**Kick-off: drive controller for a small turbomolecular pump**

Builders of vacuum process tools need a compact drive for the turbo pump on each chamber. It sits in the tool's service bay, runs the pump and answers to the tool's controller. We plan 2,000 a year.

**Electrical**
- Supply: the tool's current-limited 24 V DC, up to 190 W.
- Output: three phases, 140 W, up to 1,250 Hz.
- A software fault must not overspeed the pump.

**Connections, fixed by the tool's cables**
- Front: a round three-pin supply plug with an M20 x 1 ring nut; the pump's 15-way D-sub plug, wide side up, three contacts per phase; the PROFIBUS 9-way D-sub plug, wide side down. Both D-subs use 4-40 UNC jackscrews.
- Rear: a 9-way female D-sub plug for hard-wired remote control, and lamps for power, running and fault.
- The bus address, 1 to 125, is set at the front by finger or small screwdriver and must be readable with the power off.

**Mounting**
- M4 screws stand 4 to 4.5 mm proud of a flat metal face, in two rows 64 mm apart. Their spacing along a row varies from 40 to 60 mm.
- Brackets hang on the top by M4 fixings, also in two rows 64 mm apart.
- The fixing must survive a 200 N pull on the case.

**Size and surroundings**
- At most 110 mm wide, 55 mm high and 125 mm deep over everything but the cables; at most 700 g.
- Air 5 to 45 °C, mounting face up to 50 °C, IP20.
- Clean area: no fan, no shedding surfaces, wiped with alcohol.

**Service and manufacture**
- The repair bench must be able to exchange any circuit board without unsoldering.
- We are a small electronics maker. Our line places surface-mount parts on one side of a board only, and one person does final assembly with hand tools.

# The design

## What the numbers ask for

The supply current is 190 W / 24 V = 7.9 A, so the inlet, wires and plug need a 10 A rating. The output is 140 W / 24 V = 5.8 A on the DC side, above the 5 A of one D-sub contact. Three contacts per phase carry 15 A.

I estimate under 8 W of heat in the case, about 3 W of it in the output bridge. With no fan, it must leave through the mounting face. The worst mechanical case is the 200 N pull at a corner of the case, which levers on the nearest M4 fixing.

## Fitting four functions on one front

Side by side, the two D-sub flanges (39.2 and 30.8 mm), the inlet flange (32 mm) and two address knobs (about 20 mm) need 122 mm. The limit is 110 mm. The D-subs therefore go one above the other, each on its own board.

The power board lies below, near the cold face, with the control board on 14 mm spacers. This puts the socket axes 15.6 mm apart and leaves 3.1 mm between flanges. The control board is cut away on the right for the inlet and its wires.

The address knobs are 7 mm wide and 13.2 mm apart, which leaves metal for a full ring of figures, 0 to F, round each. Knobs of 9.4 mm, 10 mm apart, would need 10.4 mm holes that run into each other, and three figures of each ring would have nowhere to stand. The figures are 1.4 mm high and engraved, so wiping does not remove them. 0 is at the top, where the flat of the switch's shaft must face at that setting.

| Choice | Taken | Rejected, and why |
|---|---|---|
| Case | Extruded tube with two end plates | Bent sheet: a 2 mm wall cannot hold a 5 mm deep slot, so it needs added rails. Die casting: the slots need slides about 100 mm long |
| Heat path | Cooling plate under the power board | Pads straight to the floor: 4.7 mm thick instead of 1.2, and rubbed as the boards slide in. Lowering the board to 1.2 mm: its 1.4 mm solder tails hit the floor |
| Address | Two 16-position switches, 256 codes | Two decimal switches stop at 99. Three at 13.2 mm pitch do not fit between the bus socket and the inlet |

## A tube that is also the mounting rail

The housing is 100 x 50 mm in section and 96.2 mm long. Two T-slots below and two above, 64 mm apart, take M4 slot nuts at any spacing from 20 mm up. Each slot is 8.2 mm wide and 5 mm deep, with a 5 mm mouth and 1.5 mm lips.

With the fixings 40 mm apart at one end of the slots and the pull at the far corner, the nearest nut sees up to 200 x 88/40 x 82/64, about 560 N. Each lip then carries 280 N over the nut's 20 mm, at no more than 1.4 mm from its root. The stress is 280 x 1.4 / (20 x 1.5² / 6) = 52 MPa. The 1.6 mm web over the slot governs: held at both sides and counted over the same 20 mm, it sees 280 x 4.1 / (20 x 1.6² / 6) = 135 MPa from the inner lip's share. 6063-T6 yields at 170 MPa.

The floor is 6.6 mm thick, which leaves 1.6 mm above the slots and room for screw heads. The side walls are 3 mm. Making sides and roof 6.6 mm as well would add about 0.11 kg and use up nearly all the mass allowance.

## Getting heat out of a board that slides in

Parts sit on one side of the board only, so heat passes through vias to its bare underside. Four soft pads take it to an aluminium plate 82 x 57.15 x 3.5 mm. Four bosses, 1.2 mm high, set the gap and squeeze the 1.5 mm pads by 20%.

With a 3 W/m·K pad grade, the drop is 0.0012 / (3 x 159e-6) = 2.5 K per watt. A 4.7 mm pad would give about 10 K.

The pads are clamped before the stack goes into the case, so nothing rubs them. Four M3 screws from below then pull the plate onto the floor. Their heads end 1.8 mm inside the base. Serrated washers bite into bare counterbores and earth the case.

The plate stops 1.6 mm behind the last pins of the board connector, whose tails reach lower than the plate's top.

## Letting the front plate decide where things sit

Two boards, two sockets and a case cannot all locate each other rigidly. The front plate is the reference:

- The control board's 3.8 mm holes let it float 0.4 mm on M3 screws. The whole stack floats by the same amount in the housing.
- The jack-post holes are upright slots, 3.2 x 3.8 mm, which take up board height.
- The power board has 0.8 mm of play above and below in the housing's guides. They only stop its edges swinging.
- The remote socket stands 0.8 mm free of the rear plate, so length errors end there.

## Supply wires

The inlet belongs to the plate and the header to the board, so three AWG 16 wires join them. A clip 14 mm behind the solder cups keeps movement off the joints. PTFE insulation keeps the wires to 2 mm, thin enough to loop under the roof, and stands the soldering iron. The loop lets the plug lift off with the wires still clipped.

## Materials and processes at 2,000 a year

| Piece | Material | Process | What it asks of the shape |
|---|---|---|---|
| Housing | aluminium 6063-T6 | extrude, saw, drill, tap, anodise | one section; solid metal at the screws; bare counterbores |
| End plates | aluminium 5052-H32, 1.9 mm | laser cut, countersink, anodise; front plate then laser engraved, dark | flat; webs over 1 mm |
| Cooling plate | aluminium 6061-T6 | saw from bar, mill, drill, tap | bosses and field cut in one set-up |
| Thermal pads | filled silicone | die cut | plain rectangles, round corners |
| Knobs | acetal | injection mould | draft, even walls, no undercut |
| Boards | FR4 | etch, place, reflow, solder leaded parts | surface-mount parts on one side |

Bought parts are the sockets, jack posts, inlet, switches, lamps, board connector, spacers, supply wires with their plug and header, wire clip, cup sleeves, clinch nuts, slot nuts, screws and washers.

## One person, one stack

1. Solder and test both boards. Press on the knobs and snap in the wire clip.
2. Press the clinch nuts into the front plate, screw on the inlet, solder its wires and shrink the sleeves.
3. Stick the pads under the power board, lay it on the cooling plate and screw down the spacers.
4. Plug on the control board. Lay the front plate over sockets and knobs, with the jack posts finger-tight. Tighten the board screws, then plug in and clip the wires.
5. Slide the stack in. Fit the front screws, then the clamp screws, and tighten the posts last.
6. Fit the rear plate, the remote posts and the slot nuts.

## Check against the brief

| Target | Verdict |
|---|---|
| 110 x 55 x 125 mm | Met: 100 x 50 x 111.7 mm, from inlet barrel to remote posts |
| 700 g | To be tested: estimate 570 g, of which the housing is 1,239 mm² x 96.2 mm x 2.7 g/cm³ = 0.32 kg |
| 24 V, 190 W in | To be tested; inlet and supply plug are rated 10 A against 7.9 A |
| 140 W, 1,250 Hz | To be tested |
| No overspeed from a software fault | To be tested; it needs a monitor independent of the drive processor, on the control board |
| Front and rear connections, lamps | Met in type, side and orientation; fit with the cables to be tested |
| Address 1 to 125, readable unpowered | Range and setting met: 256 codes, set by a 2.7 mm high grip bar with a 0.9 mm screwdriver slot. Reading open: each knob's pointer stands at one of 16 figures engraved in the front plate, but the bar can mislead |
| M4 rows 64 mm apart, below and above | Met by the slots; the four nuts supplied serve the base, so the brackets need their own |
| Screw spacing 40 to 60 mm | Met: 20 to 76 mm with the nuts fully in the slots |
| Screws 4 to 4.5 mm proud | Met: at least 2.5 mm of thread in the nut, 0.5 mm left above the longest |
| 200 N pull | Away from the face: met, 135 MPa in the web over the slot against a yield of 170 MPa, with the pull at the worst corner. Along the slots, where only the tightened nuts' friction holds: to be tested |
| 5 to 45 °C air, 50 °C face, no fan | No fan: met. Transistor temperature at full load: to be tested |
| IP20 | Met: no opening admits a 12.5 mm probe |
| Clean, wiped with alcohol | To be tested: the case is anodised, but gaps of 0.5 mm round the knobs, 0.6 mm round the lamps and about 1 mm round the remote socket can let alcohol in; if it reaches the boards, the gaps need seals |
| Any board exchanged without unsoldering | Met: board connector and supply plug pull apart |
| Parts on one side, one assembler | Met: surface-mount parts on one side; screws and hand-fitted plugs. The clinch nuts need a press, before final assembly |

Weak spots still open:

- The rear plate does not back the remote socket. Plugging forces go into the control board, and what its board locks and solder joints can bear must be worked out.
- Cable hoods thicker than 15.6 mm would touch where the two front D-subs overlap. The buyer must give the hoods' sizes; thicker ones need the boards further apart.
- The plus wire lies ahead of the fuse and relies on the supply's current limit. We must ask its value: above the inlet's 10 A, the tool needs a fuse of its own.
- A mounting screw more than 5 mm proud hits the slot's roof.
- The address is in hexadecimal and is read only at power-up. Whether that suits the tool builders is still to be asked.
- Each knob's grip bar lies across its pointer, so the ends of the bar can be mistaken for it. The knob must change: the bar in line with the pointer, and one end marked.
- The program gives only the boards' outlines and holes. Their circuits need checking against data sheets before boards are ordered.

design.py (build123d, millimetres) builds the pieces and their assembly, and ends with product, the parts list, where each made piece names the folder of its shop programs. Its other words: bodies: what moves as one, the first standing still; joins: how the copies of a body hold; joints: a tree, each at 0 in the pose drawn; after: joints that move first; holds_by: the pair that keeps a setting, or hand, or load; stops: copies that meet at the end of a range; order: each copy with the way it comes from, and how far; show: about six seconds of the product at work; stands: false if it is held, hung or bolted down; mounted: what a wall, door or bench holds; comes_out: pulls right out; along: threaded on before the wire is fixed; part_of: the larger machine; yearly: how many are made in a year; spec: the ratings, loads, sizes and flows of such a product; harnesses: wires and cables with their ends, holds and runs, cut to length.

FILE: design.py
"""Drive for a turbomolecular pump: 24 V DC in, three phases to 1250 Hz out, field bus and remote contacts."""
from math import cos, radians, sin, tan

from build123d import *


# Case
WIDTH, HEIGHT, DEPTH, CORNER = 100, 50, 100, 2
PLATE = 1.9  # stock sheet
LENGTH = DEPTH - 2 * PLATE
WALL, FLOOR = 3, 6.6  # sides and roof; base, and roof under the slots
SLOT_X, SLOT_W, SLOT_H, MOUTH, LIP, SLOT_R = 32, 8.2, 5, 5, 1.5, 0.2  # T-slots for M4 slot nuts
PORT_X, PORT_Z = 44, 3.5
PORTS = [(x, z) for z in (PORT_Z, HEIGHT - PORT_Z) for x in (-PORT_X, PORT_X)]
PLATE_SCREWS = PORTS + [(0, PORT_Z)]
M3, M3_CORE, M3_CLEAR, M3_PITCH = 3, 2.5, 3.4, 0.5
HEAD, SINK = 5.5, 6.3  # ISO 14581 M3 head and its ISO 15065 countersink
SHORT, LONG = 6, 8  # screw lengths
TAP_DEPTH, DRILL_DEPTH = 7.5, 10
FLOAT_HOLE = 3.8  # the control board and the whole stack each float 0.4 to suit the front plate
CLAMP_BORE, CLAMP_WEB, WASHER_D, WASHER_T = 7, 2, 6, 0.4

# Sockets, IEC 60807-3: contacts, post centres, shell width, flange width, first row behind the flange
DA15 = {"ways": 15, "posts": 33.32, "shell": 24.7, "flange": 39.2, "row": 7.7}
DE9 = {"ways": 9, "posts": 24.99, "shell": 16.4, "flange": 30.8, "row": 14.56}
DE9_MALE = {**DE9, "row": DA15["row"], "male": True}
PITCH, ROWS, SHELL_H, SHELL_OUT, FLANGE_H, FLANGE_T, SIDE_ANGLE = 2.77, 2.84, 7.9, 6, 12.5, 0.4, 10
SOCKET_AXIS, BUSH, CUTOUT_ROOM = 6.3, 4.5, 1.6
MALE_GROW, FOOT_W, FOOT_PAST = 0.65, 5, 2.4  # a male shell goes round a female one; the steel feet on the board
PUMP_X, PUMP_Z, BUS_X = -23.5, 19.2, -28.2
UNC4, UNC4_PITCH, POST_AF, POST_H, POST_STUD = 2.84, 0.635, 4.75, 4.2, 5.5  # 4-40 UNC
POST_HOLE, POST_SLOT = 3.2, 3.8  # upright slots take up the height of the boards

# Board stack
BOARD, STACK, LEAD = 1.6, 14, 1.4
POWER_TOP = PUMP_Z - SOCKET_AXIS
CONTROL_TOP = POWER_TOP + STACK + BOARD
BUS_Z = CONTROL_TOP + SOCKET_AXIS
GAP = POWER_TOP - BOARD - FLOOR
REMOTE_ROOM, REMOTE_POST_HOLE = 0.8, 6.6  # the remote socket and its posts stand free of the rear plate
REMOTE_Y = DEPTH - PLATE - REMOTE_ROOM
BOARD_FRONT, BOARD_REAR = PLATE + FLANGE_T + 0.2, REMOTE_Y - FLANGE_T - 0.2
POWER_W, CONTROL_LEFT, CONTROL_RIGHT, INLET_BAY = 92.6, -45, 29, (19.5, 35)
SPACER_AF, SPACER_HOLE, SPACER_TAP = 5.5, 3.2, 7
GUIDE_T, GUIDE_PLAY = 2, 0.8
LINK_AT, LINK_WAYS, LINK_PIN, LINK_H, LINK_SOCKET_H, TENTH = (14.5, 24), 12, 0.64, 12.5, 5, 2.54
LAMP_X, LAMP_AXIS, LAMP_Y, LAMP_HOLE = (-41.5, -35.5, -29.5), 3, 92, 4.2
SUPPLY_X, SUPPLY_Y, SUPPLY_PITCH = 39, 27, 3.96  # JST VH header, beside the inlet's wires, with its latch toward the board's edge

# Cooling plate: it carries the stack, and its bosses set the squeeze of the pads
COOLER_W, COOLER_L, COOLER_T, COOLER_Y, BOSS_D = 82, 57.15, 3.5, 68.5, 6.5
BOSSES = [(x, y) for y in (-22.5, 22.5) for x in (-23, 23)]
COOLER_TAPS = [(x, y) for y in (-12.5, 12.5) for x in (-21, 21)]
SPACERS, CLAMPS = ([(x, COOLER_Y + y) for x, y in places] for places in (BOSSES, COOLER_TAPS))
BRIDGE_X, BRIDGE_Y, GUARD_AT = {"U": 12, "V": -9, "W": -30}, 60, (36, 50)  # the three half bridges, and the inlet's two MOSFETs
PAD_W, PAD_L, PAD_T = 10, 16, 1.5
PADS = [(x - 1.5, BRIDGE_Y + 7.5) for x in BRIDGE_X.values()] + [GUARD_AT]

# Address knobs and their switches
KNOB_X, KNOB_D, KNOB_T, KNOB_PROUD, KNOB_TURN = (-6.2, 7), 7, 1.5, 0.2, 22.5
BAR_W, BAR_H, BAR_SLOT = 3, 2.7, (0.9, 4.8, 2.8)
KNOB_HOLE, SCALE_R, FIGURE_W, FIGURE_H, FIGURE_DEPTH, STROKE = 8, 5.3, 0.9, 1.4, 0.2, 0.2
FIGURES = "abcdef bc abdeg abcdg bcfg acdfg acdefg abc abcdefg abcdfg abcefg cdefg adef bcdeg adefg aefg".split()  # 0 to F in seven-segment strokes
HUB_D, HUB_L, SHAFT_D, SHAFT_FLAT, DRAFT = 5.4, 4, 3, 1, 1
SEAT_D, RIB_R, RIB_L, GRIP = 3.1, 0.4, 3.2, 0.2  # the hub's ribs are crushed by GRIP across the shaft
SWITCH_W, SWITCH_T, SWITCH_AXIS, SWITCH_Y = 9.8, 6.5, 5, 6
KNOB_Z = CONTROL_TOP + SWITCH_AXIS

# Power inlet: round three-pin receptacle, M20 x 1 for the plug's ring nut
INLET_X, INLET_Z, INLET_FLANGE, INLET_T, INLET_PCD, INLET_SINK = 30.3, 27.9, 32, 2, 26, 5.6
BARREL_D, BARREL_PITCH, NOSE_D, BARREL_BORE, BARREL_OUT, THREAD_OUT = 20, 1, 18, 15.8, 8.3, 7
PIN_D, PIN_PCD, PIN_OUT, KEY_D = 2.4, 7.4, 5.6, 4.6
INLET_BACK_D, INLET_BACK, INSERT_AT, CUP_END = 18, 9, 1, 14
CLINCH_HOLE, CLINCH_SHANK, CLINCH_D, CLINCH_H, COLLAR_D, COLLAR_T = 4.4, 1.5, 4, 1.9, 4.9, 0.5
THIRDS = [(cos(radians(a)), sin(radians(a))) for a in (210, 90, 330)]
INLET_SCREWS = [(INLET_X + INLET_PCD / 2 * c, INLET_Z + INLET_PCD / 2 * s) for c, s in THIRDS]

# Supply harness: straight from the solder cups into a clip, then in a loop of slack down into the plug
WIRE, WIRE_D, SUPPLY_AMPS = "AWG16 PTFE", 2, 7.9  # thin enough to loop under the roof, and it bears the soldering iron
CUP_BORE, CUP_DEPTH, SLEEVE_L, SLEEVE_WALL = 1.7, 4, 8, 0.35
CLIP_AT, CLIP_H = (INLET_X, 28), INLET_Z - POWER_TOP
CLIP_BORE, CLIP_MOUTH, CLIP_WALL, CLIP_W = 4.3, 1.6, 0.8, 3
CLIP_HOLE, CLIP_FOOT, CLIP_BARB, CLIP_NOSE, CLIP_SLIT, CLIP_PLAY = 3, 6, 0.35, 2.5, 1, 0.2
LEAD_LENGTH, LOOP_LENGTH = 13, 40  # cups to clip, and clip to plug: the plug lifts off its header with the wires clipped
LOOP = [[35, 43, 31], [SUPPLY_X, 33, 36.5]]

NUT_W, NUT_L, NUT_T, NUT_Y = 7.8, 20, 3, (30, 70)
ON_BASE = (Align.CENTER, Align.CENTER, Align.MIN)
HANGING = (Align.CENTER, Align.CENTER, Align.MAX)


def contacts(socket):
    """Contact centres of a female D-sub from pin 1 on, wide side up."""
    n = socket["ways"] // 2
    return [((n / 2 - i) * PITCH, ROWS / 2) for i in range(n + 1)] + [(((n - 1) / 2 - i) * PITCH, -ROWS / 2) for i in range(n)]


def legs(socket, way):
    """Where its contacts, then its two board locks, enter the board: across, and behind the flange's face. way is -1 if reversed."""
    middle = FLANGE_T + socket["row"] + ROWS / 2
    return [(way * x, middle + way * y) for x, y in contacts(socket)] + [(s * socket["posts"] / 2, middle) for s in (-1, 1)]


PUMP_LEGS = [(PUMP_X + x, PLATE + y) for x, y in legs(DA15, 1)]
BUS_LEGS = [(BUS_X + x, PLATE + y) for x, y in legs(DE9, -1)]
REMOTE_LEGS = [(x, REMOTE_Y - y) for x, y in legs(DE9_MALE, 1)]
SWITCH_LEGS = [(i * TENTH, 2 + j * TENTH) for j in (0, 1) for i in (-1, 0, 1)]
LINK_LEGS = [((i - 0.5) * TENTH, ((LINK_WAYS - 1) / 2 - j) * TENTH) for j in range(LINK_WAYS) for i in (0, 1)]
LINK_HOLES = [(LINK_AT[0] + x, LINK_AT[1] + y) for x, y in LINK_LEGS]
SUPPLY_LEGS = [(SUPPLY_X, SUPPLY_Y - i * SUPPLY_PITCH) for i in (-1, 0, 1)]


def d_shape(socket, grow=0, way=1):
    """The D of a socket's shell, grown all round."""
    radius, h = 2.5 + grow, SHELL_H + 2 * grow
    top = socket["shell"] + 2 * grow + 2 * radius * (1 / tan(radians(45 - SIDE_ANGLE / 2)) - 1)
    with BuildSketch(mode=Mode.PRIVATE) as d:
        Trapezoid(top, h, 90 - SIDE_ANGLE, rotation=90 + 90 * way)
        fillet(d.vertices(), min(radius, 3))
    return d.sketch


def housing_section():
    """The extruded section, x across and y up."""
    inner, roof = WIDTH / 2 - WALL, HEIGHT - FLOOR
    ledge, rib = POWER_TOP - BOARD - GUIDE_PLAY, POWER_TOP + GUIDE_PLAY
    shoulder_x = SLOT_X - SLOT_W / 2 - (FLOOR - SLOT_H)
    with BuildSketch(mode=Mode.PRIVATE) as room:  # floor, board guides, solid corners for the screws
        with BuildLine():
            Polyline((0, FLOOR), (PORT_X, FLOOR), (PORT_X, ledge), (inner, ledge), (inner, rib), (PORT_X, rib), (PORT_X, rib + GUIDE_T),
                     (inner, rib + GUIDE_T), (inner, roof), (shoulder_x, roof), (shoulder_x, HEIGHT - WALL), (0, HEIGHT - WALL))
            mirror(about=Plane.YZ)
        make_face()
        fillet([v for v in room.vertices() if abs(v.X) > 1], 0.5)
    with BuildSketch(mode=Mode.PRIVATE) as section:
        with Locations((0, HEIGHT / 2)):
            Rectangle(WIDTH, HEIGHT)
        fillet(section.vertices(), CORNER)
        with Locations((0, HEIGHT / 2)):
            with GridLocations(2 * SLOT_X, HEIGHT - LIP - SLOT_H, 2, 2):
                RectangleRounded(SLOT_W, SLOT_H - LIP, SLOT_R, mode=Mode.SUBTRACT)
            with GridLocations(2 * SLOT_X, HEIGHT - LIP, 2, 2):
                Rectangle(MOUTH, LIP, mode=Mode.SUBTRACT)
        fillet([v for v in section.vertices() if abs(abs(abs(v.X) - SLOT_X) - MOUTH / 2) < 0.01], SLOT_R)
        add(room.sketch, mode=Mode.SUBTRACT)
    return section.sketch


def make_housing():
    with BuildPart() as housing:
        with BuildSketch(Plane.XZ):
            add(housing_section())
        extrude(amount=-LENGTH)
        for end in (Plane.XZ, Plane((0, LENGTH, 0), (-1, 0, 0), (0, 1, 0))):
            with Locations(end), Locations(*PLATE_SCREWS):
                Cylinder(M3 / 2, TAP_DEPTH, align=HANGING, mode=Mode.SUBTRACT)
                Cylinder(M3_CORE / 2, DRILL_DEPTH, align=HANGING, mode=Mode.SUBTRACT)
        with Locations(*[Location((x, y - PLATE, 0), (180, 0, 0)) for x, y in CLAMPS]):
            CounterBoreHole(FLOAT_HOLE / 2, CLAMP_BORE / 2, FLOOR - CLAMP_WEB, FLOOR)
    return housing.part


def plate_blank():
    """An end plate with its slot notches and screw holes, outer face up."""
    with BuildPart(mode=Mode.PRIVATE) as plate:
        with BuildSketch() as outline:
            with Locations((0, HEIGHT / 2)):
                RectangleRounded(WIDTH, HEIGHT, CORNER)
                with GridLocations(2 * SLOT_X, HEIGHT - SLOT_H, 2, 2):
                    Rectangle(SLOT_W, SLOT_H, mode=Mode.SUBTRACT)
            fillet([v for v in outline.vertices() if abs(v.X) < PORT_X], 0.5)
        extrude(amount=PLATE)
        with Locations(*[(x, z, PLATE) for x, z in PLATE_SCREWS]):
            CounterSinkHole(M3_CLEAR / 2, SINK / 2, PLATE, 90)
    return plate.part


def scale_strokes():
    """Middles of the level, then of the upright strokes of the figures round the knobs: 0 at the top, and on clockwise."""
    strokes = {"a": (0, 1), "b": (1, 0.5), "c": (1, -0.5), "d": (0, -1), "e": (-1, -0.5), "f": (-1, 0.5), "g": (0, 0)}
    places = [(abs(x), k + SCALE_R * sin(radians(i * KNOB_TURN)) + x * (FIGURE_W - STROKE) / 2,
               KNOB_Z + SCALE_R * cos(radians(i * KNOB_TURN)) + y * (FIGURE_H - STROKE) / 2)
              for k in KNOB_X for i, figure in enumerate(FIGURES) for x, y in [strokes[s] for s in figure]]
    return [[(x, z) for side, x, z in places if side == upright] for upright in (0, 1)]


def make_front_plate():
    blank = plate_blank()
    with BuildPart() as plate:
        add(blank)
        with BuildSketch():
            for socket, at, way in ((DA15, (PUMP_X, PUMP_Z), 1), (DE9, (BUS_X, BUS_Z), -1)):
                with Locations(at):
                    add(d_shape(socket, CUTOUT_ROOM, way))
                    with GridLocations(socket["posts"], 0, 2, 1):
                        SlotOverall(POST_SLOT, POST_HOLE, rotation=90)
            with Locations(*[(x, KNOB_Z) for x in KNOB_X]):
                Circle(KNOB_HOLE / 2)
            with Locations((INLET_X, INLET_Z)):
                Circle(INLET_BACK_D / 2 + 0.3)
            with Locations(*INLET_SCREWS):
                Circle(CLINCH_HOLE / 2)
        extrude(amount=PLATE, mode=Mode.SUBTRACT)
        level, upright = scale_strokes()
        with BuildSketch(Plane.XY.offset(PLATE)):  # address scales
            with Locations(*level):
                Rectangle(FIGURE_W, STROKE)
            with Locations(*upright):
                Rectangle(STROKE, (FIGURE_H + STROKE) / 2)
        extrude(amount=-FIGURE_DEPTH, mode=Mode.SUBTRACT)
    return plate.part


def make_rear_plate():
    blank = plate_blank()
    with BuildPart() as plate:
        add(blank)
        with Locations(*[(-x, CONTROL_TOP + LAMP_AXIS, PLATE) for x in LAMP_X]):
            Hole(LAMP_HOLE / 2)
        with BuildSketch():
            with Locations((0, BUS_Z)):
                add(d_shape(DE9_MALE, CUTOUT_ROOM))
                SlotCenterToCenter(DE9_MALE["posts"], REMOTE_POST_HOLE)
        extrude(amount=PLATE, mode=Mode.SUBTRACT)
    return plate.part


def make_knob():
    """The back of the disc lies on z = 0."""
    top, lean = KNOB_T + BAR_H, tan(radians(DRAFT))
    with BuildPart() as knob:
        with BuildSketch(Plane.XZ) as profile:  # disc and grip bar
            with Locations((0, KNOB_T)):
                Rectangle(2 * KNOB_D, KNOB_T, align=(Align.CENTER, Align.MAX))
                Trapezoid(BAR_W, BAR_H, 90 - DRAFT, align=(Align.CENTER, Align.MIN))
            fillet([v for v in profile.vertices() if abs(v.X) < BAR_W], 0.3)
        extrude(amount=KNOB_D, both=True)
        Cone(KNOB_D / 2, KNOB_D / 2 - top * lean, top, align=ON_BASE, mode=Mode.INTERSECT)
        with BuildSketch(Plane.XY.offset(top)):  # screwdriver slot
            Rectangle(*BAR_SLOT[:2])
        extrude(amount=-BAR_SLOT[2], taper=DRAFT, mode=Mode.SUBTRACT)
        fillet(knob.edges(Select.LAST).group_by(Axis.Z)[0], 0.25)
        with BuildSketch(Plane.XY.offset(KNOB_T)):  # pointer
            with Locations((KNOB_D / 3, 0)):
                RegularPolygon(0.8, 3)
        extrude(amount=-0.3, taper=10, mode=Mode.SUBTRACT)
        with BuildSketch():  # hub
            Circle(HUB_D / 2)
        extrude(amount=-HUB_L, taper=DRAFT)
        fillet(knob.edges().filter_by_position(Axis.Z, 0, 0).sort_by(SortBy.LENGTH)[0], 0.4)
        with BuildSketch():  # seat on the flatted shaft
            Circle(SEAT_D / 2)
            split(bisect_by=Plane.YZ.offset(SHAFT_FLAT), keep=Keep.BOTTOM)
        extrude(amount=-HUB_L, mode=Mode.SUBTRACT)
        with PolarLocations((SHAFT_D - GRIP) / 2 + RIB_R, 3, 90, 270):  # crush ribs
            Cylinder(RIB_R, RIB_L, align=HANGING)
    return knob.part


def make_cooling_plate():
    """It slides in on the housing's floor with the boards already on it. The underside is z = 0."""
    with BuildPart() as plate:
        Box(COOLER_W, COOLER_L, COOLER_T, align=ON_BASE)
        with Locations(*BOSSES):
            Cylinder(BOSS_D / 2, GAP, align=ON_BASE)
        with Locations(*BOSSES, *COOLER_TAPS):
            Hole(M3 / 2)
    return plate.part


def make_thermal_pad():
    """At its free thickness; the spacers squeeze it by a fifth. It is no larger than the hot copper, so that it hardly bends the board."""
    with BuildPart() as pad:
        with BuildSketch():
            RectangleRounded(PAD_W, PAD_L, 1)
        extrude(amount=PAD_T)
    return pad.part


def make_power_board():
    with BuildPart() as board:
        with BuildSketch():
            with Locations((0, (BOARD_FRONT + BOARD_REAR) / 2)):
                RectangleRounded(POWER_W, BOARD_REAR - BOARD_FRONT, 1)
            for places, d in ((SPACERS, SPACER_HOLE), (PUMP_LEGS[:-2], 1), (PUMP_LEGS[-2:], 3.2), (SUPPLY_LEGS, 1.7), (LINK_HOLES, 1), ([CLIP_AT], CLIP_HOLE)):
                with Locations(*places):
                    Circle(d / 2, mode=Mode.SUBTRACT)
        extrude(amount=BOARD)
    return board.part


def make_control_board():
    bay_end = INLET_BAY[1] + CONTROL_RIGHT - INLET_BAY[0]  # the bay ends at 45 degrees, clear of the supply wires' loop
    with BuildPart() as board:
        with BuildSketch() as outline:
            Polygon((CONTROL_LEFT, BOARD_FRONT), (INLET_BAY[0], BOARD_FRONT), INLET_BAY, (CONTROL_RIGHT, bay_end),
                    (CONTROL_RIGHT, BOARD_REAR), (CONTROL_LEFT, BOARD_REAR), align=None)
            fillet(outline.vertices(), 1)
            for places, d in ((SPACERS, FLOAT_HOLE), (BUS_LEGS[:-2] + REMOTE_LEGS[:-2], 1), (BUS_LEGS[-2:] + REMOTE_LEGS[-2:], 3.2), (LINK_HOLES, 1),
                              ([(k + x, SWITCH_Y + y) for k in KNOB_X for x, y in SWITCH_LEGS], 1),
                              ([(k + s * TENTH / 2, LAMP_Y) for k in LAMP_X for s in (-1, 1)], 0.9)):
                with Locations(*places):
                    Circle(d / 2, mode=Mode.SUBTRACT)
        extrude(amount=BOARD)
    return board.part


# Bought parts. Those on the front have their axis along z, out of the case, and y up.

def make_socket_shell(socket, way):
    """Flange, D-shell, threaded bushes and board locks of a right-angle socket. The flange's face is z = 0."""
    lock, grow = legs(socket, way)[-1][1], MALE_GROW if "male" in socket else 0
    with BuildPart() as shell:
        with BuildSketch():
            RectangleRounded(socket["flange"], FLANGE_H, 1)
        extrude(amount=-FLANGE_T)
        with BuildSketch():
            add(d_shape(socket, grow, way))
        extrude(amount=SHELL_OUT)
        fillet(shell.edges().group_by(Axis.Z)[-1], 0.3)
        with BuildSketch(Plane.XY.offset(-FLANGE_T)):
            add(d_shape(socket, grow - 0.4, way))
        extrude(amount=SHELL_OUT + FLANGE_T, mode=Mode.SUBTRACT)
        with GridLocations(socket["posts"], 0, 2, 1):
            Box(FOOT_W, FOOT_W, BUSH, align=HANGING)
            with Locations((0, -SOCKET_AXIS, -FLANGE_T)):
                Box(FOOT_W, SOCKET_AXIS - FOOT_W / 2, 1, align=(Align.CENTER, Align.MIN, Align.MAX))
                Box(FOOT_W, 1, lock + FOOT_PAST - FLANGE_T, align=(Align.CENTER, Align.MIN, Align.MAX))
            with Locations(Location((0, -SOCKET_AXIS, -lock), (90, 0, 0))):
                Cylinder(1.5, BOARD + LEAD, align=ON_BASE)
            Cylinder(UNC4 / 2, BUSH, align=HANGING, mode=Mode.SUBTRACT)
    return shell.part


def make_socket_insert(socket, way):
    """Insulator with its contact holes or pins, and the contacts' legs."""
    places, male = legs(socket, way)[:-2], "male" in socket
    with BuildPart() as insert:
        with BuildSketch(Plane.XY.offset(-FLANGE_T)):
            add(d_shape(socket, MALE_GROW - 0.4 if male else -0.4, way))
        extrude(amount=FLANGE_T if male else SHELL_OUT + FLANGE_T)
        with Locations(*[(way * x, way * y, 0 if male else SHELL_OUT) for x, y in contacts(socket)]):
            if male:
                Cylinder(0.5, SHELL_OUT - 0.8, align=ON_BASE)
            else:
                CounterSinkHole(0.55, 0.85, 5, 90)
        with Locations((0, -SOCKET_AXIS, -FLANGE_T)):
            Box(socket["posts"] - 6, SOCKET_AXIS + 4, socket["row"] + ROWS + 1.5, align=(Align.CENTER, Align.MIN, Align.MAX))
        with Locations(*[Location((x, -SOCKET_AXIS, -y), (90, 0, 0)) for x, y in places]):
            Cylinder(0.35, BOARD + LEAD, align=ON_BASE)
    return insert.part


def make_jack_post(height):
    with BuildPart() as post:
        with BuildSketch():
            RegularPolygon(POST_AF / 2, 6, major_radius=False)
        extrude(amount=height)
        Cone(POST_AF / 2 + height, POST_AF / 2 - 0.1, height, align=ON_BASE, mode=Mode.INTERSECT)
        Cylinder(UNC4 / 2, POST_STUD, align=HANGING)
        with Locations((0, 0, height)):
            CounterSinkHole(UNC4 / 2, 1.7, height - 0.6, 90)
    return post.part


def make_inlet_shell():
    """The back of the flange is z = 0."""
    crest, root, relief = BARREL_D / 2, BARREL_D / 2 - 0.55 * BARREL_PITCH, INLET_T + 0.8
    with BuildPart(mode=Mode.PRIVATE) as groove:  # one turn of the thread
        with BuildSketch(Plane.XZ):
            Polygon((root, -0.1), (crest + 0.05, -0.45), (crest + 0.05, 0.45), (root, 0.1), align=None)
        sweep(path=Edge.make_helix(BARREL_PITCH, BARREL_PITCH, crest), is_frenet=True)
    with BuildPart() as shell:
        with BuildSketch(Plane.XY.offset(relief)):
            Circle(crest)
        extrude(amount=THREAD_OUT - relief)
        for turn in range(int(INLET_T), THREAD_OUT + 1):
            add(Pos(0, 0, turn * BARREL_PITCH) * groove.part, mode=Mode.SUBTRACT)
        with BuildSketch(Plane.XZ) as profile:
            Polygon((0, -INLET_BACK), (INLET_BACK_D / 2, -INLET_BACK), (INLET_BACK_D / 2, 0), (INLET_FLANGE / 2, 0),
                    (INLET_FLANGE / 2, INLET_T), (NOSE_D / 2, INLET_T), (NOSE_D / 2, BARREL_OUT), (0, BARREL_OUT), align=None)
            fillet([v for v in profile.vertices() if v.X > 1 and v.Y > 1], 0.35)
        revolve(axis=Axis.Z)
        Hole(BARREL_BORE / 2)
        with BuildSketch(Plane.XY.offset(-INSERT_AT)):  # key
            with Locations((0, 0.4 - BARREL_BORE / 2)):
                Circle(KEY_D / 2)
            Circle(BARREL_BORE / 2 + 0.2, mode=Mode.INTERSECT)
        key = extrude(amount=INSERT_AT + BARREL_OUT, mode=Mode.PRIVATE)
        add(key.split(Plane((0, -BARREL_BORE / 2, BARREL_OUT), z_dir=(0, 1, 3)), Keep.BOTTOM))  # with its lead-in
        with Locations((0, 0, INLET_T)), PolarLocations(INLET_PCD / 2, 3, 90):
            Cylinder(M3_CLEAR / 2, INLET_T, align=HANGING, mode=Mode.SUBTRACT)
            Cone(M3_CLEAR / 2, INLET_SINK / 2, (INLET_SINK - M3_CLEAR) / 2, align=HANGING, mode=Mode.SUBTRACT)
    return shell.part


def make_inlet_insert():
    with BuildPart() as insert:
        with BuildSketch(Plane.XY.offset(-INSERT_AT)):
            Circle(BARREL_BORE / 2)
            with PolarLocations(PIN_PCD / 2, 3, 90):
                Circle(PIN_D / 2, mode=Mode.SUBTRACT)
        extrude(amount=INSERT_AT - INLET_BACK)
    return insert.part


def make_inlet_pin():
    with BuildPart() as pin:
        with Locations((0, 0, -CUP_END)):
            Cylinder(PIN_D / 2, CUP_END + PIN_OUT, align=ON_BASE)
            Cylinder(CUP_BORE / 2, CUP_DEPTH, align=ON_BASE, mode=Mode.SUBTRACT)  # solder cup for AWG 16
        fillet(pin.edges().sort_by(Axis.Z)[-1], PIN_D / 2 - 0.1)
    return pin.part


def make_switch_body():
    with BuildPart() as body:
        Box(SWITCH_W, 2 * SWITCH_AXIS, SWITCH_T, align=HANGING)
        Cylinder(SHAFT_D / 2 + 0.05, SWITCH_T - 2, align=HANGING, mode=Mode.SUBTRACT)
        with Locations(*[Location((x, -SWITCH_AXIS, -y), (90, 0, 0)) for x, y in SWITCH_LEGS]):
            Cylinder(0.3, BOARD + LEAD, align=ON_BASE)
    return body.part


def make_switch_shaft():
    with BuildPart() as shaft:
        with BuildSketch():
            Circle(SHAFT_D / 2)
            split(bisect_by=Plane.YZ.offset(SHAFT_FLAT), keep=Keep.BOTTOM)
        extrude(amount=SWITCH_Y + KNOB_PROUD - KNOB_T)
        Cylinder(SHAFT_D / 2, SWITCH_T - 2, align=HANGING)
    return shaft.part


def make_board_link():
    """Pin header on the power board. Its long pins give as the control board finds its place."""
    with BuildPart() as link:
        Box(2 * TENTH, LINK_WAYS * TENTH, TENTH, align=ON_BASE)
        with Locations(*[(x, y, LINK_H) for x, y in LINK_LEGS]):
            Box(LINK_PIN, LINK_PIN, LINK_H + BOARD + LEAD, align=HANGING)
    return link.part


def make_link_socket():
    """It hangs under the control board, whose underside is z = 0."""
    with BuildPart() as socket:
        Box(2 * TENTH, LINK_WAYS * TENTH, LINK_SOCKET_H, align=HANGING)
        with Locations(*LINK_LEGS):
            Cylinder(0.3, BOARD + LEAD, align=ON_BASE)
            with Locations((0, 0, -0.5)):
                Box(LINK_PIN, LINK_PIN, LINK_SOCKET_H, align=HANGING, mode=Mode.SUBTRACT)
    return socket.part


def make_cup_sleeve():
    """As shrunk over a solder cup and its wire. The back of the inlet is z = 0."""
    cup = CUP_END - INLET_BACK
    inside = [(PIN_D / 2, 0), (PIN_D / 2, -cup), (WIRE_D / 2, -cup - 1), (WIRE_D / 2, -SLEEVE_L)]
    with BuildPart() as sleeve:
        with BuildSketch(Plane.XZ):
            Polygon(*inside, *[(r + SLEEVE_WALL, z) for r, z in reversed(inside)], align=None)
        revolve(axis=Axis.Z)
    return sleeve.part


def make_wire_clip():
    """A springy ring on a post, which stands on z = 0 and snaps into the board. The wires are pressed in from above, one by one."""
    neck, barb, catch = (CLIP_HOLE - CLIP_PLAY) / 2, CLIP_HOLE / 2 + CLIP_BARB, -BOARD - CLIP_PLAY
    with BuildPart() as clip:
        with BuildSketch(Plane.XZ):  # arrowhead, foot and post
            Polygon((0, catch - CLIP_NOSE), (1, catch - CLIP_NOSE), (barb, catch), (neck, catch), (neck, 0), (CLIP_FOOT / 2, 0),
                    (CLIP_FOOT / 2, 1), (CLIP_W / 2 + 0.5, 2), (CLIP_W / 2 - 0.2, CLIP_H), (0, CLIP_H), align=None)
        revolve(axis=Axis.Z)
        Box(CLIP_SLIT, CLIP_FOOT, CLIP_NOSE - catch, align=HANGING, mode=Mode.SUBTRACT)
        with BuildSketch(Plane.XZ), Locations((0, CLIP_H)):
            Circle(CLIP_BORE / 2 + CLIP_WALL)
        extrude(amount=CLIP_W / 2, both=True)
        with BuildSketch(Plane.XZ), Locations((0, CLIP_H)):  # bore, and mouth with its lead-in
            Circle(CLIP_BORE / 2)
            Rectangle(CLIP_MOUTH, CLIP_BORE, align=(Align.CENTER, Align.MIN))
            with Locations((0, CLIP_BORE)):
                RegularPolygon(CLIP_BORE / 2 + 0.6, 4)
        extrude(amount=CLIP_W, both=True, mode=Mode.SUBTRACT)
    return clip.part


def make_spacer():
    """Hexagon standoff; its shoulder is z = 0."""
    with BuildPart() as spacer:
        with BuildSketch():
            RegularPolygon(SPACER_AF / 2, 6, major_radius=False)
        extrude(amount=STACK)
        Cylinder(M3 / 2, SHORT, align=HANGING)
        with Locations((0, 0, STACK)):
            Hole(M3 / 2, SPACER_TAP)
    return spacer.part


def make_lamp():
    """A 3 mm LED with its legs bent down; it stands on z = 0 and shines along +y."""
    with BuildPart() as lamp:
        with Locations(Location((0, -0.5, LAMP_AXIS), (-90, 0, 0))):
            Cylinder(1.5, DEPTH - LAMP_Y + 0.5, align=ON_BASE)
        fillet(lamp.edges().sort_by(Axis.Y)[-1], 1.4)
        with Locations((0, -1, 0)):
            Box(4.6, 5, 2 * LAMP_AXIS, align=(Align.CENTER, Align.MIN, Align.MIN))
        with GridLocations(TENTH, 0, 2, 1):
            Box(0.5, 0.5, BOARD + LEAD, align=HANGING)
    return lamp.part


def make_sunk_screw(length):
    """ISO 14581 M3 with a T10 recess. The head's face is z = 0."""
    with BuildPart() as screw:
        with BuildSketch(Plane.XZ):
            Polygon((0, 0), (0, -length), (M3 / 2 - 0.3, -length), (M3 / 2, 0.3 - length), (M3 / 2, (M3 - SINK) / 2),
                    (HEAD / 2, (HEAD - SINK) / 2), (HEAD / 2, 0), align=None)
        revolve(axis=Axis.Z)
        with BuildSketch():
            Circle(1.4)
            with PolarLocations(1.52, 6):
                Circle(0.5, mode=Mode.SUBTRACT)
        extrude(amount=-1, mode=Mode.SUBTRACT)
    return screw.part


def make_pan_screw():
    with BuildPart() as screw:
        Cylinder(2.8, 2.4, align=ON_BASE)  # ISO 7045 M3 head, without its cross recess
        fillet(screw.edges().sort_by(Axis.Z)[-1], 1.2)
        Cylinder(M3 / 2, SHORT, align=HANGING)
    return screw.part


def make_clinch_nut():
    """The back of the plate is z = 0."""
    with BuildPart() as nut:
        Cylinder(CLINCH_HOLE / 2 + 0.025, CLINCH_SHANK, align=ON_BASE)
        Cylinder(COLLAR_D / 2, COLLAR_T, align=ON_BASE)
        Cylinder(CLINCH_D / 2, CLINCH_H, align=HANGING)
        Hole(M3 / 2)
    return nut.part


def make_lock_washer():
    with BuildPart() as washer:
        Cylinder(WASHER_D / 2, WASHER_T, align=HANGING)  # pressed flat, without its teeth
        Hole(1.6)
    return washer.part


def make_slot_nut():
    with BuildPart() as nut:
        Box(NUT_W, NUT_L, NUT_T, align=ON_BASE)
        chamfer(nut.edges().filter_by(Axis.Y), SLOT_R)
        Hole(2)
    return nut.part


def front(x, z, y=0, turn=0):
    return Location((x, y, z), (90, 0, turn))


def rear(x, z, y=DEPTH):
    return Location((x, y, z), (-90, 0, 180))


POSTS = [(x + s * socket["posts"] / 2, z) for socket, x, z in ((DA15, PUMP_X, PUMP_Z), (DE9, BUS_X, BUS_Z)) for s in (-1, 1)]
PINS = [(INLET_X + PIN_PCD / 2 * c, INLET_Z + PIN_PCD / 2 * s) for c, s in THIRDS]  # earth, return, plus
NUTS = [(x, y) for x in (-SLOT_X, SLOT_X) for y in NUT_Y]

if __name__ == "__main__":
    knob, spacer, post, pin, lamp, nut = make_knob(), make_spacer(), make_jack_post(POST_H), make_inlet_pin(), make_lamp(), make_slot_nut()
    switch, shaft, short, long, pan = make_switch_body(), make_switch_shaft(), make_sunk_screw(SHORT), make_sunk_screw(LONG), make_pan_screw()
    clinch, pad, washer, tall_post, sleeve = make_clinch_nut(), make_thermal_pad(), make_lock_washer(), make_jack_post(POST_H + PLATE), make_cup_sleeve()
    assembly = Compound(children=[
        Location((0, PLATE, 0)) * make_housing(),  # Housing-1
        front(0, 0, PLATE) * make_front_plate(),  # Front plate-1
        rear(0, 0, DEPTH - PLATE) * make_rear_plate(),  # Rear plate-1
        Location((0, 0, POWER_TOP - BOARD)) * make_power_board(),  # Power board-1
        Location((0, 0, CONTROL_TOP - BOARD)) * make_control_board(),  # Control board-1
        Location((0, COOLER_Y, FLOOR)) * make_cooling_plate(),  # Cooling plate-1
        *[Location((x, y, POWER_TOP - BOARD - PAD_T)) * pad for x, y in PADS],  # Thermal pad
        *[Location((x, y, POWER_TOP)) * spacer for x, y in SPACERS],  # Spacer
        *[front(x, KNOB_Z, KNOB_T - KNOB_PROUD, -KNOB_TURN) * knob for x in KNOB_X],  # Knob
        *[front(x, KNOB_Z, SWITCH_Y) * switch for x in KNOB_X],  # Address switch
        *[front(x, KNOB_Z, SWITCH_Y, -KNOB_TURN) * shaft for x in KNOB_X],  # Switch shaft
        front(PUMP_X, PUMP_Z, PLATE) * make_socket_shell(DA15, 1),  # Pump socket shell-1
        front(PUMP_X, PUMP_Z, PLATE) * make_socket_insert(DA15, 1),  # Pump socket-1
        front(BUS_X, BUS_Z, PLATE) * make_socket_shell(DE9, -1),  # Bus socket shell-1
        front(BUS_X, BUS_Z, PLATE) * make_socket_insert(DE9, -1),  # Bus socket-1
        *[front(x, z) * post for x, z in POSTS],  # Jack post
        rear(0, BUS_Z, REMOTE_Y) * make_socket_shell(DE9_MALE, 1),  # Remote socket shell-1
        rear(0, BUS_Z, REMOTE_Y) * make_socket_insert(DE9_MALE, 1),  # Remote socket-1
        *[rear(x, BUS_Z, REMOTE_Y) * tall_post for x, _ in REMOTE_LEGS[-2:]],  # Remote post
        front(INLET_X, INLET_Z) * make_inlet_shell(),  # Power inlet-1
        front(INLET_X, INLET_Z) * make_inlet_insert(),  # Inlet insert-1
        *[front(x, z) * pin for x, z in PINS],  # Inlet pin
        *[front(x, z, INLET_BACK) * sleeve for x, z in PINS],  # Cup sleeve
        Location((*LINK_AT, POWER_TOP)) * make_board_link(),  # Board link-1
        Location((*LINK_AT, CONTROL_TOP - BOARD)) * make_link_socket(),  # Link socket-1
        Location((*CLIP_AT, POWER_TOP)) * make_wire_clip(),  # Wire clip-1
        Location((LAMP_X[0], LAMP_Y, CONTROL_TOP)) * lamp,  # Power LED-1
        Location((LAMP_X[1], LAMP_Y, CONTROL_TOP)) * lamp,  # Status LED-1
        Location((LAMP_X[2], LAMP_Y, CONTROL_TOP)) * lamp,  # Fault LED-1
        *[front(x, z) * long for x, z in PLATE_SCREWS],  # Case screw
        *[rear(x, z) * long for x, z in PLATE_SCREWS],  # Case screw
        *[front(x, z, (INLET_SINK - SINK) / 2 - INLET_T) * short for x, z in INLET_SCREWS],  # Inlet screw
        *[front(x, z, PLATE) * clinch for x, z in INLET_SCREWS],  # Clinch nut
        *[Location((x, y, FLOOR - CLAMP_WEB)) * washer for x, y in CLAMPS],  # Lock washer
        *[Location((x, y, FLOOR - CLAMP_WEB - WASHER_T), (180, 0, 0)) * pan for x, y in CLAMPS],  # Clamp screw
        *[Location((x, y, CONTROL_TOP)) * pan for x, y in SPACERS],  # Board screw
        *[Location((x, y, LIP)) * nut for x, y in NUTS],  # Slot nut
    ])


def copies(name, first, last):
    return [f"{name}-{i}" for i in range(first, last + 1)]


def thread(male, d, pitch, start, end):
    return {"male": male, "d": d, "pitch": pitch, "from": start, "to": end}


def sunk_screw(length):
    return {"bought": f"ISO 14581 M3x{length} countersunk six-lobe screw T10, thread lock patch", "material": "steel", "finish": "zinc steel",
            "threads": [thread(True, M3, M3_PITCH, [0, 0, (M3 - SINK) / 2], [0, 0, -length])]}


def jack_post(height):
    return {"bought": f"D-sub jack post 4-40 UNC, {POST_AF} across flats, {height:.1f} high, thread lock patch", "material": "brass", "finish": "nickel",
            "threads": [thread(True, UNC4, UNC4_PITCH, [0, 0, 0], [0, 0, -POST_STUD]), thread(False, UNC4, UNC4_PITCH, [0, 0, height], [0, 0, 0.6])]}


def socket_pieces(name, socket, bought):
    bushes = [thread(False, UNC4, UNC4_PITCH, [s * socket["posts"] / 2, 0, 0], [s * socket["posts"] / 2, 0, -BUSH]) for s in (-1, 1)]
    return {name: {"bought": bought, "material": "PBT-GF30", "finish": "#e4e4dc plastic"},
            f"{name} shell": {"bought": bought, "material": "steel", "finish": "nickel", "threads": bushes}}


INLET = "round flange receptacle, 3 pins, M20x1, 10 A"
SWITCH = "rotary code switch, hexadecimal, 16 detents, right angle, counts up clockwise, shaft's flat up at 0"
LAMPS = {"Power LED": "green", "Status LED": "yellow", "Fault LED": "red"}
UP, DOWN, AHEAD, BEHIND = [0, 0, 1], [0, 0, -1], [0, -1, 0], [0, 1, 0]

product = {
    "name": "Turbomolecular pump drive controller",
    "yearly": 2000,
    "pieces": {
        "Housing": {"folder": "housing", "material": "aluminium 6063-T6", "finish": "aluminium"},
        "Front plate": {"folder": "front_plate", "material": "aluminium 5052-H32", "finish": "aluminium"},
        "Rear plate": {"folder": "rear_plate", "material": "aluminium 5052-H32", "finish": "aluminium"},
        "Power board": {"folder": "power_board", "material": "FR4", "finish": "green"},
        "Control board": {"folder": "control_board", "material": "FR4", "finish": "green"},
        "Thermal pad": {"folder": "thermal_pad", "material": "silicone", "finish": "grey rubber"},  # a soft, ceramic-filled gap filler, not plain silicone
        "Cooling plate": {"folder": "cooling_plate", "material": "aluminium 6061-T6", "finish": "aluminium"},
        "Spacer": {"bought": f"hexagon standoff M3 x {STACK}, male-female, {SPACER_AF} across flats, thread lock patch", "material": "brass", "finish": "nickel",
                   "threads": [thread(True, M3, M3_PITCH, [0, 0, 0], [0, 0, -SHORT]), thread(False, M3, M3_PITCH, [0, 0, STACK], [0, 0, STACK - SPACER_TAP])]},
        "Knob": {"folder": "knob", "material": "acetal (POM)", "finish": "#b9bbb6 plastic"},
        "Address switch": {"bought": SWITCH, "material": "PA6", "finish": "black plastic"},
        "Switch shaft": {"bought": SWITCH, "material": "acetal (POM)", "finish": "grey plastic"},
        **socket_pieces("Pump socket", DA15, "D-sub 15 socket, right angle, 5 A a contact"),
        **socket_pieces("Bus socket", DE9, "D-sub 9 socket, right angle, reversed"),
        **socket_pieces("Remote socket", DE9_MALE, "D-sub 9 male, right angle"),
        "Jack post": jack_post(POST_H),
        "Remote post": jack_post(POST_H + PLATE),
        "Power inlet": {"bought": INLET, "material": "brass", "finish": "chrome"},
        "Inlet insert": {"bought": INLET, "material": "PBT-GF30", "finish": "black plastic"},
        "Inlet pin": {"bought": INLET, "material": "brass", "finish": "nickel"},
        "Cup sleeve": {"bought": f"heat-shrink sleeve 3.2 to 1.6, polyolefin, 125 C, {SLEEVE_L} long", "material": "LDPE", "finish": "black plastic"},
        "Wire clip": {"bought": f"snap-in stand-off wire clip, {CLIP_H:.0f} high, for a bundle of 4 to 5 and a {CLIP_HOLE} hole, UL 94 V-0", "material": "PA6 V0", "finish": "white plastic"},
        "Board link": {"bought": f"pin header 2 x {LINK_WAYS}, pitch {TENTH}, {LINK_H} high", "finish": "black plastic", "grams": 2},
        "Link socket": {"bought": f"socket strip 2 x {LINK_WAYS}, pitch {TENTH}, {LINK_SOCKET_H} high", "finish": "black plastic", "grams": 1.5},
        **{name: {"bought": f"LED 3 mm {colour}, right angle, 2 V 4 mA", "finish": f"{colour} plastic", "grams": 0.3} for name, colour in LAMPS.items()},
        "Case screw": sunk_screw(LONG),
        "Inlet screw": sunk_screw(SHORT),
        "Clinch nut": {"bought": "miniature self-clinching nut M3, knurled collar, for a 4.4 hole", "material": "stainless steel 303", "finish": "stainless steel",
                       "threads": [thread(False, M3, M3_PITCH, [0, 0, CLINCH_SHANK], [0, 0, -CLINCH_H])]},
        "Clamp screw": {"bought": f"ISO7045 M3x{SHORT}"},
        "Lock washer": {"bought": "serrated lock washer DIN 6798 A 3.2", "material": "spring steel", "finish": "zinc steel"},  # it earths the housing
        "Board screw": {"bought": f"ISO7045 M3x{SHORT}, thread lock patch"},
        "Slot nut": {"bought": f"slot nut M4, {NUT_W} x {NUT_L} x {NUT_T}", "material": "steel", "finish": "zinc steel", "threads": [thread(False, 4, 0.7, [0, 0, 0], [0, 0, NUT_T])]},
    },
    "bodies": {"frame": ["Housing-1"], "high knob": ["Knob-1", "Switch shaft-1"], "low knob": ["Knob-2", "Switch shaft-2"],
               **{f"nut {i}": [f"Slot nut-{i}"] for i in range(1, 5)}},
    "joins": [*[[c, "Power board-1", "solder"] for c in ["Pump socket-1", "Pump socket shell-1", "Board link-1"]],
              *[[c, "Control board-1", "solder"] for c in ["Bus socket-1", "Bus socket shell-1", "Remote socket-1", "Remote socket shell-1", "Link socket-1",
                                                           *copies("Address switch", 1, 2), *[f"{n}-1" for n in LAMPS]]],
              ["Wire clip-1", "Power board-1", "snap"],
              *[[f"Cup sleeve-{i}", f"Inlet pin-{i}", "press"] for i in (1, 2, 3)],  # a shrink fit, made with hot air
              *[[f"Knob-{i}", f"Switch shaft-{i}", "press"] for i in (1, 2)],
              *[[c, "Inlet insert-1", "press"] for c in ["Power inlet-1", *copies("Inlet pin", 1, 3)]],
              *[[c, "Front plate-1", "press"] for c in copies("Clinch nut", 1, 3)],
              *[[c, "Power board-1", "glue"] for c in copies("Thermal pad", 1, 4)]],
    "joints": [*[{"name": name, "type": "hinge", "on": "frame", "moves": f"{name} knob", "at": [KNOB_X[i], SWITCH_Y, KNOB_Z], "axis": BEHIND,
                  "holds_by": [f"Switch shaft-{i + 1}", f"Address switch-{i + 1}"]} for i, name in enumerate(("high", "low"))],
               *[{"name": f"nut {i + 1}", "type": "slide", "on": "frame", "moves": f"nut {i + 1}", "at": [x, y, LIP], "axis": AHEAD if y < DEPTH / 2 else BEHIND,
                  "range": [NUT_Y[0] + NUT_L - NUT_Y[1], NUT_Y[0] + NUT_L], "comes_out": True} for i, (x, y) in enumerate(NUTS)]],
    "stops": [{"joint": f"nut {a}", "at": NUT_Y[0] + NUT_L - NUT_Y[1], "between": [f"Slot nut-{a}", f"Slot nut-{b}"]} for a, b in ((1, 2), (2, 1), (3, 4), (4, 3))],
    # The inlet alone has wires: sockets, switches and lamps are soldered in the boards, and the boards plug into each other
    "harnesses": [{
        "name": "Supply", "after": "Inlet screw-3",  # soldered to the loose panel; plugged and clipped on the open stack
        "ends": {"inlet": {"on": "Inlet insert-1", "by": "solder", "at": [INLET_X, CUP_END, INLET_Z], "out": BEHIND,
                           "pins": {name: [x, CUP_END, z] for name, (x, z) in zip(("earth", "return", "plus"), PINS)}},
                 "plug": {"board": "Power board-1", "ref": "J1", "after": "Board screw-4"}},  # JST VHR-3N with SVH-41T-P1.1 contacts, 10 A
        "holds": {"clip": {"by": "Wire clip-1", "at": [*CLIP_AT, INLET_Z], "along": BEHIND, "after": "Board screw-4"}},
        "runs": [["inlet", LEAD_LENGTH, "clip", LOOP_LENGTH, *LOOP, "plug"]],
        "wires": [["+24V_IN", "inlet.plus", "plug.1", f"{WIRE} red", SUPPLY_AMPS],
                  ["GND", "inlet.return", "plug.2", f"{WIRE} black", SUPPLY_AMPS],
                  ["EARTH", "inlet.earth", "plug.3", f"{WIRE} green-yellow"]]}],
    "order": [
        {"group": "panel", "steps": [
            {"put": ["Front plate-1"]},
            {"put": copies("Clinch nut", 1, 3), "from": BEHIND, "travel": 10},
            {"put": ["Power inlet-1", "Inlet insert-1", *copies("Inlet pin", 1, 3)], "from": AHEAD, "travel": 20},
            {"put": copies("Inlet screw", 1, 3), "from": AHEAD, "travel": 15},
            {"put": copies("Cup sleeve", 1, 3), "from": BEHIND, "travel": 10}]},  # threaded on the wires before soldering, then slid over the cups
        {"group": "control", "steps": [
            {"put": ["Control board-1"]},
            *[{"put": [f"{n} socket-1", f"{n} socket shell-1"], "from": UP, "travel": 10} for n in ("Bus", "Remote")],
            {"put": ["Link socket-1"], "from": DOWN, "travel": 10},
            *[{"put": [f"Address switch-{i}", f"Switch shaft-{i}"], "from": UP, "travel": 15} for i in (1, 2)],
            {"put": [f"{n}-1" for n in LAMPS], "from": UP, "travel": 10},
            {"put": copies("Knob", 1, 2), "from": AHEAD, "travel": 10}]},
        {"group": "power", "steps": [
            {"put": ["Power board-1"]},
            {"put": ["Pump socket-1", "Pump socket shell-1"], "from": UP, "travel": 20},
            {"put": ["Board link-1"], "from": UP, "travel": 20},
            {"put": ["Wire clip-1"], "from": UP, "travel": 10},
            {"put": copies("Thermal pad", 1, 4), "from": DOWN, "travel": 10}]},
        {"group": "stack", "steps": [
            {"put": ["Cooling plate-1"]},
            {"put": ["@power"], "from": UP, "travel": 10},
            {"put": copies("Spacer", 1, 4), "from": UP, "travel": 20},
            {"put": ["@control"], "from": UP, "travel": 15},
            {"put": ["@panel"], "from": AHEAD, "travel": 25},
            {"put": copies("Jack post", 1, 4), "from": AHEAD, "travel": 12},  # finger-tight: they bring both flanges to the plate, and are tightened last of all
            {"put": copies("Board screw", 1, 4), "from": UP, "travel": 15}]},
        {"put": ["Housing-1"]},
        {"put": ["@stack"], "from": AHEAD, "travel": DEPTH + 10},
        {"put": copies("Case screw", 1, 5), "from": AHEAD, "travel": 15},
        {"put": copies("Lock washer", 1, 4), "from": DOWN, "travel": 10},
        {"put": copies("Clamp screw", 1, 4), "from": DOWN, "travel": 15},
        {"put": ["Rear plate-1"], "from": BEHIND, "travel": 10},
        {"put": copies("Case screw", 6, 10), "from": BEHIND, "travel": 15},
        {"put": copies("Remote post", 1, 2), "from": BEHIND, "travel": 15},
        {"put": ["Slot nut-1", "Slot nut-3"], "from": AHEAD, "travel": 45},
        {"put": ["Slot nut-2", "Slot nut-4"], "from": BEHIND, "travel": 45}],
    "show": [{"move": {"high": -90}, "seconds": 1.5}, {"move": {"low": 202.5}, "seconds": 2.5}, {"light": True, "seconds": 2}],
    "stands": False, "mounted": ["Housing-1"], "part_of": "turbomolecular pump system",
    # The 190 W are the inlet's rating, not heat: the pump takes up to 140 W, and about 7 W stay in the case
    "spec": {"size": [WIDTH, BARREL_OUT + REMOTE_Y + POST_H + PLATE, HEIGHT], "grams": 570, "volts": 24, "watts": 190, "ip": 20, "range_c": [5, 45], "celsius": [5, 45], "ambient": 45,
             "vacuum": [], "wetted": [], "meets": [],
             "mates": [["Pump socket shell-1", "D-sub 15"], ["Bus socket shell-1", "D-sub 9"], ["Remote socket shell-1", "D-sub 9"],
                       ["Power inlet-1", "round plug, 3 pins"], ["Slot nut-1", "M4"]]},
}
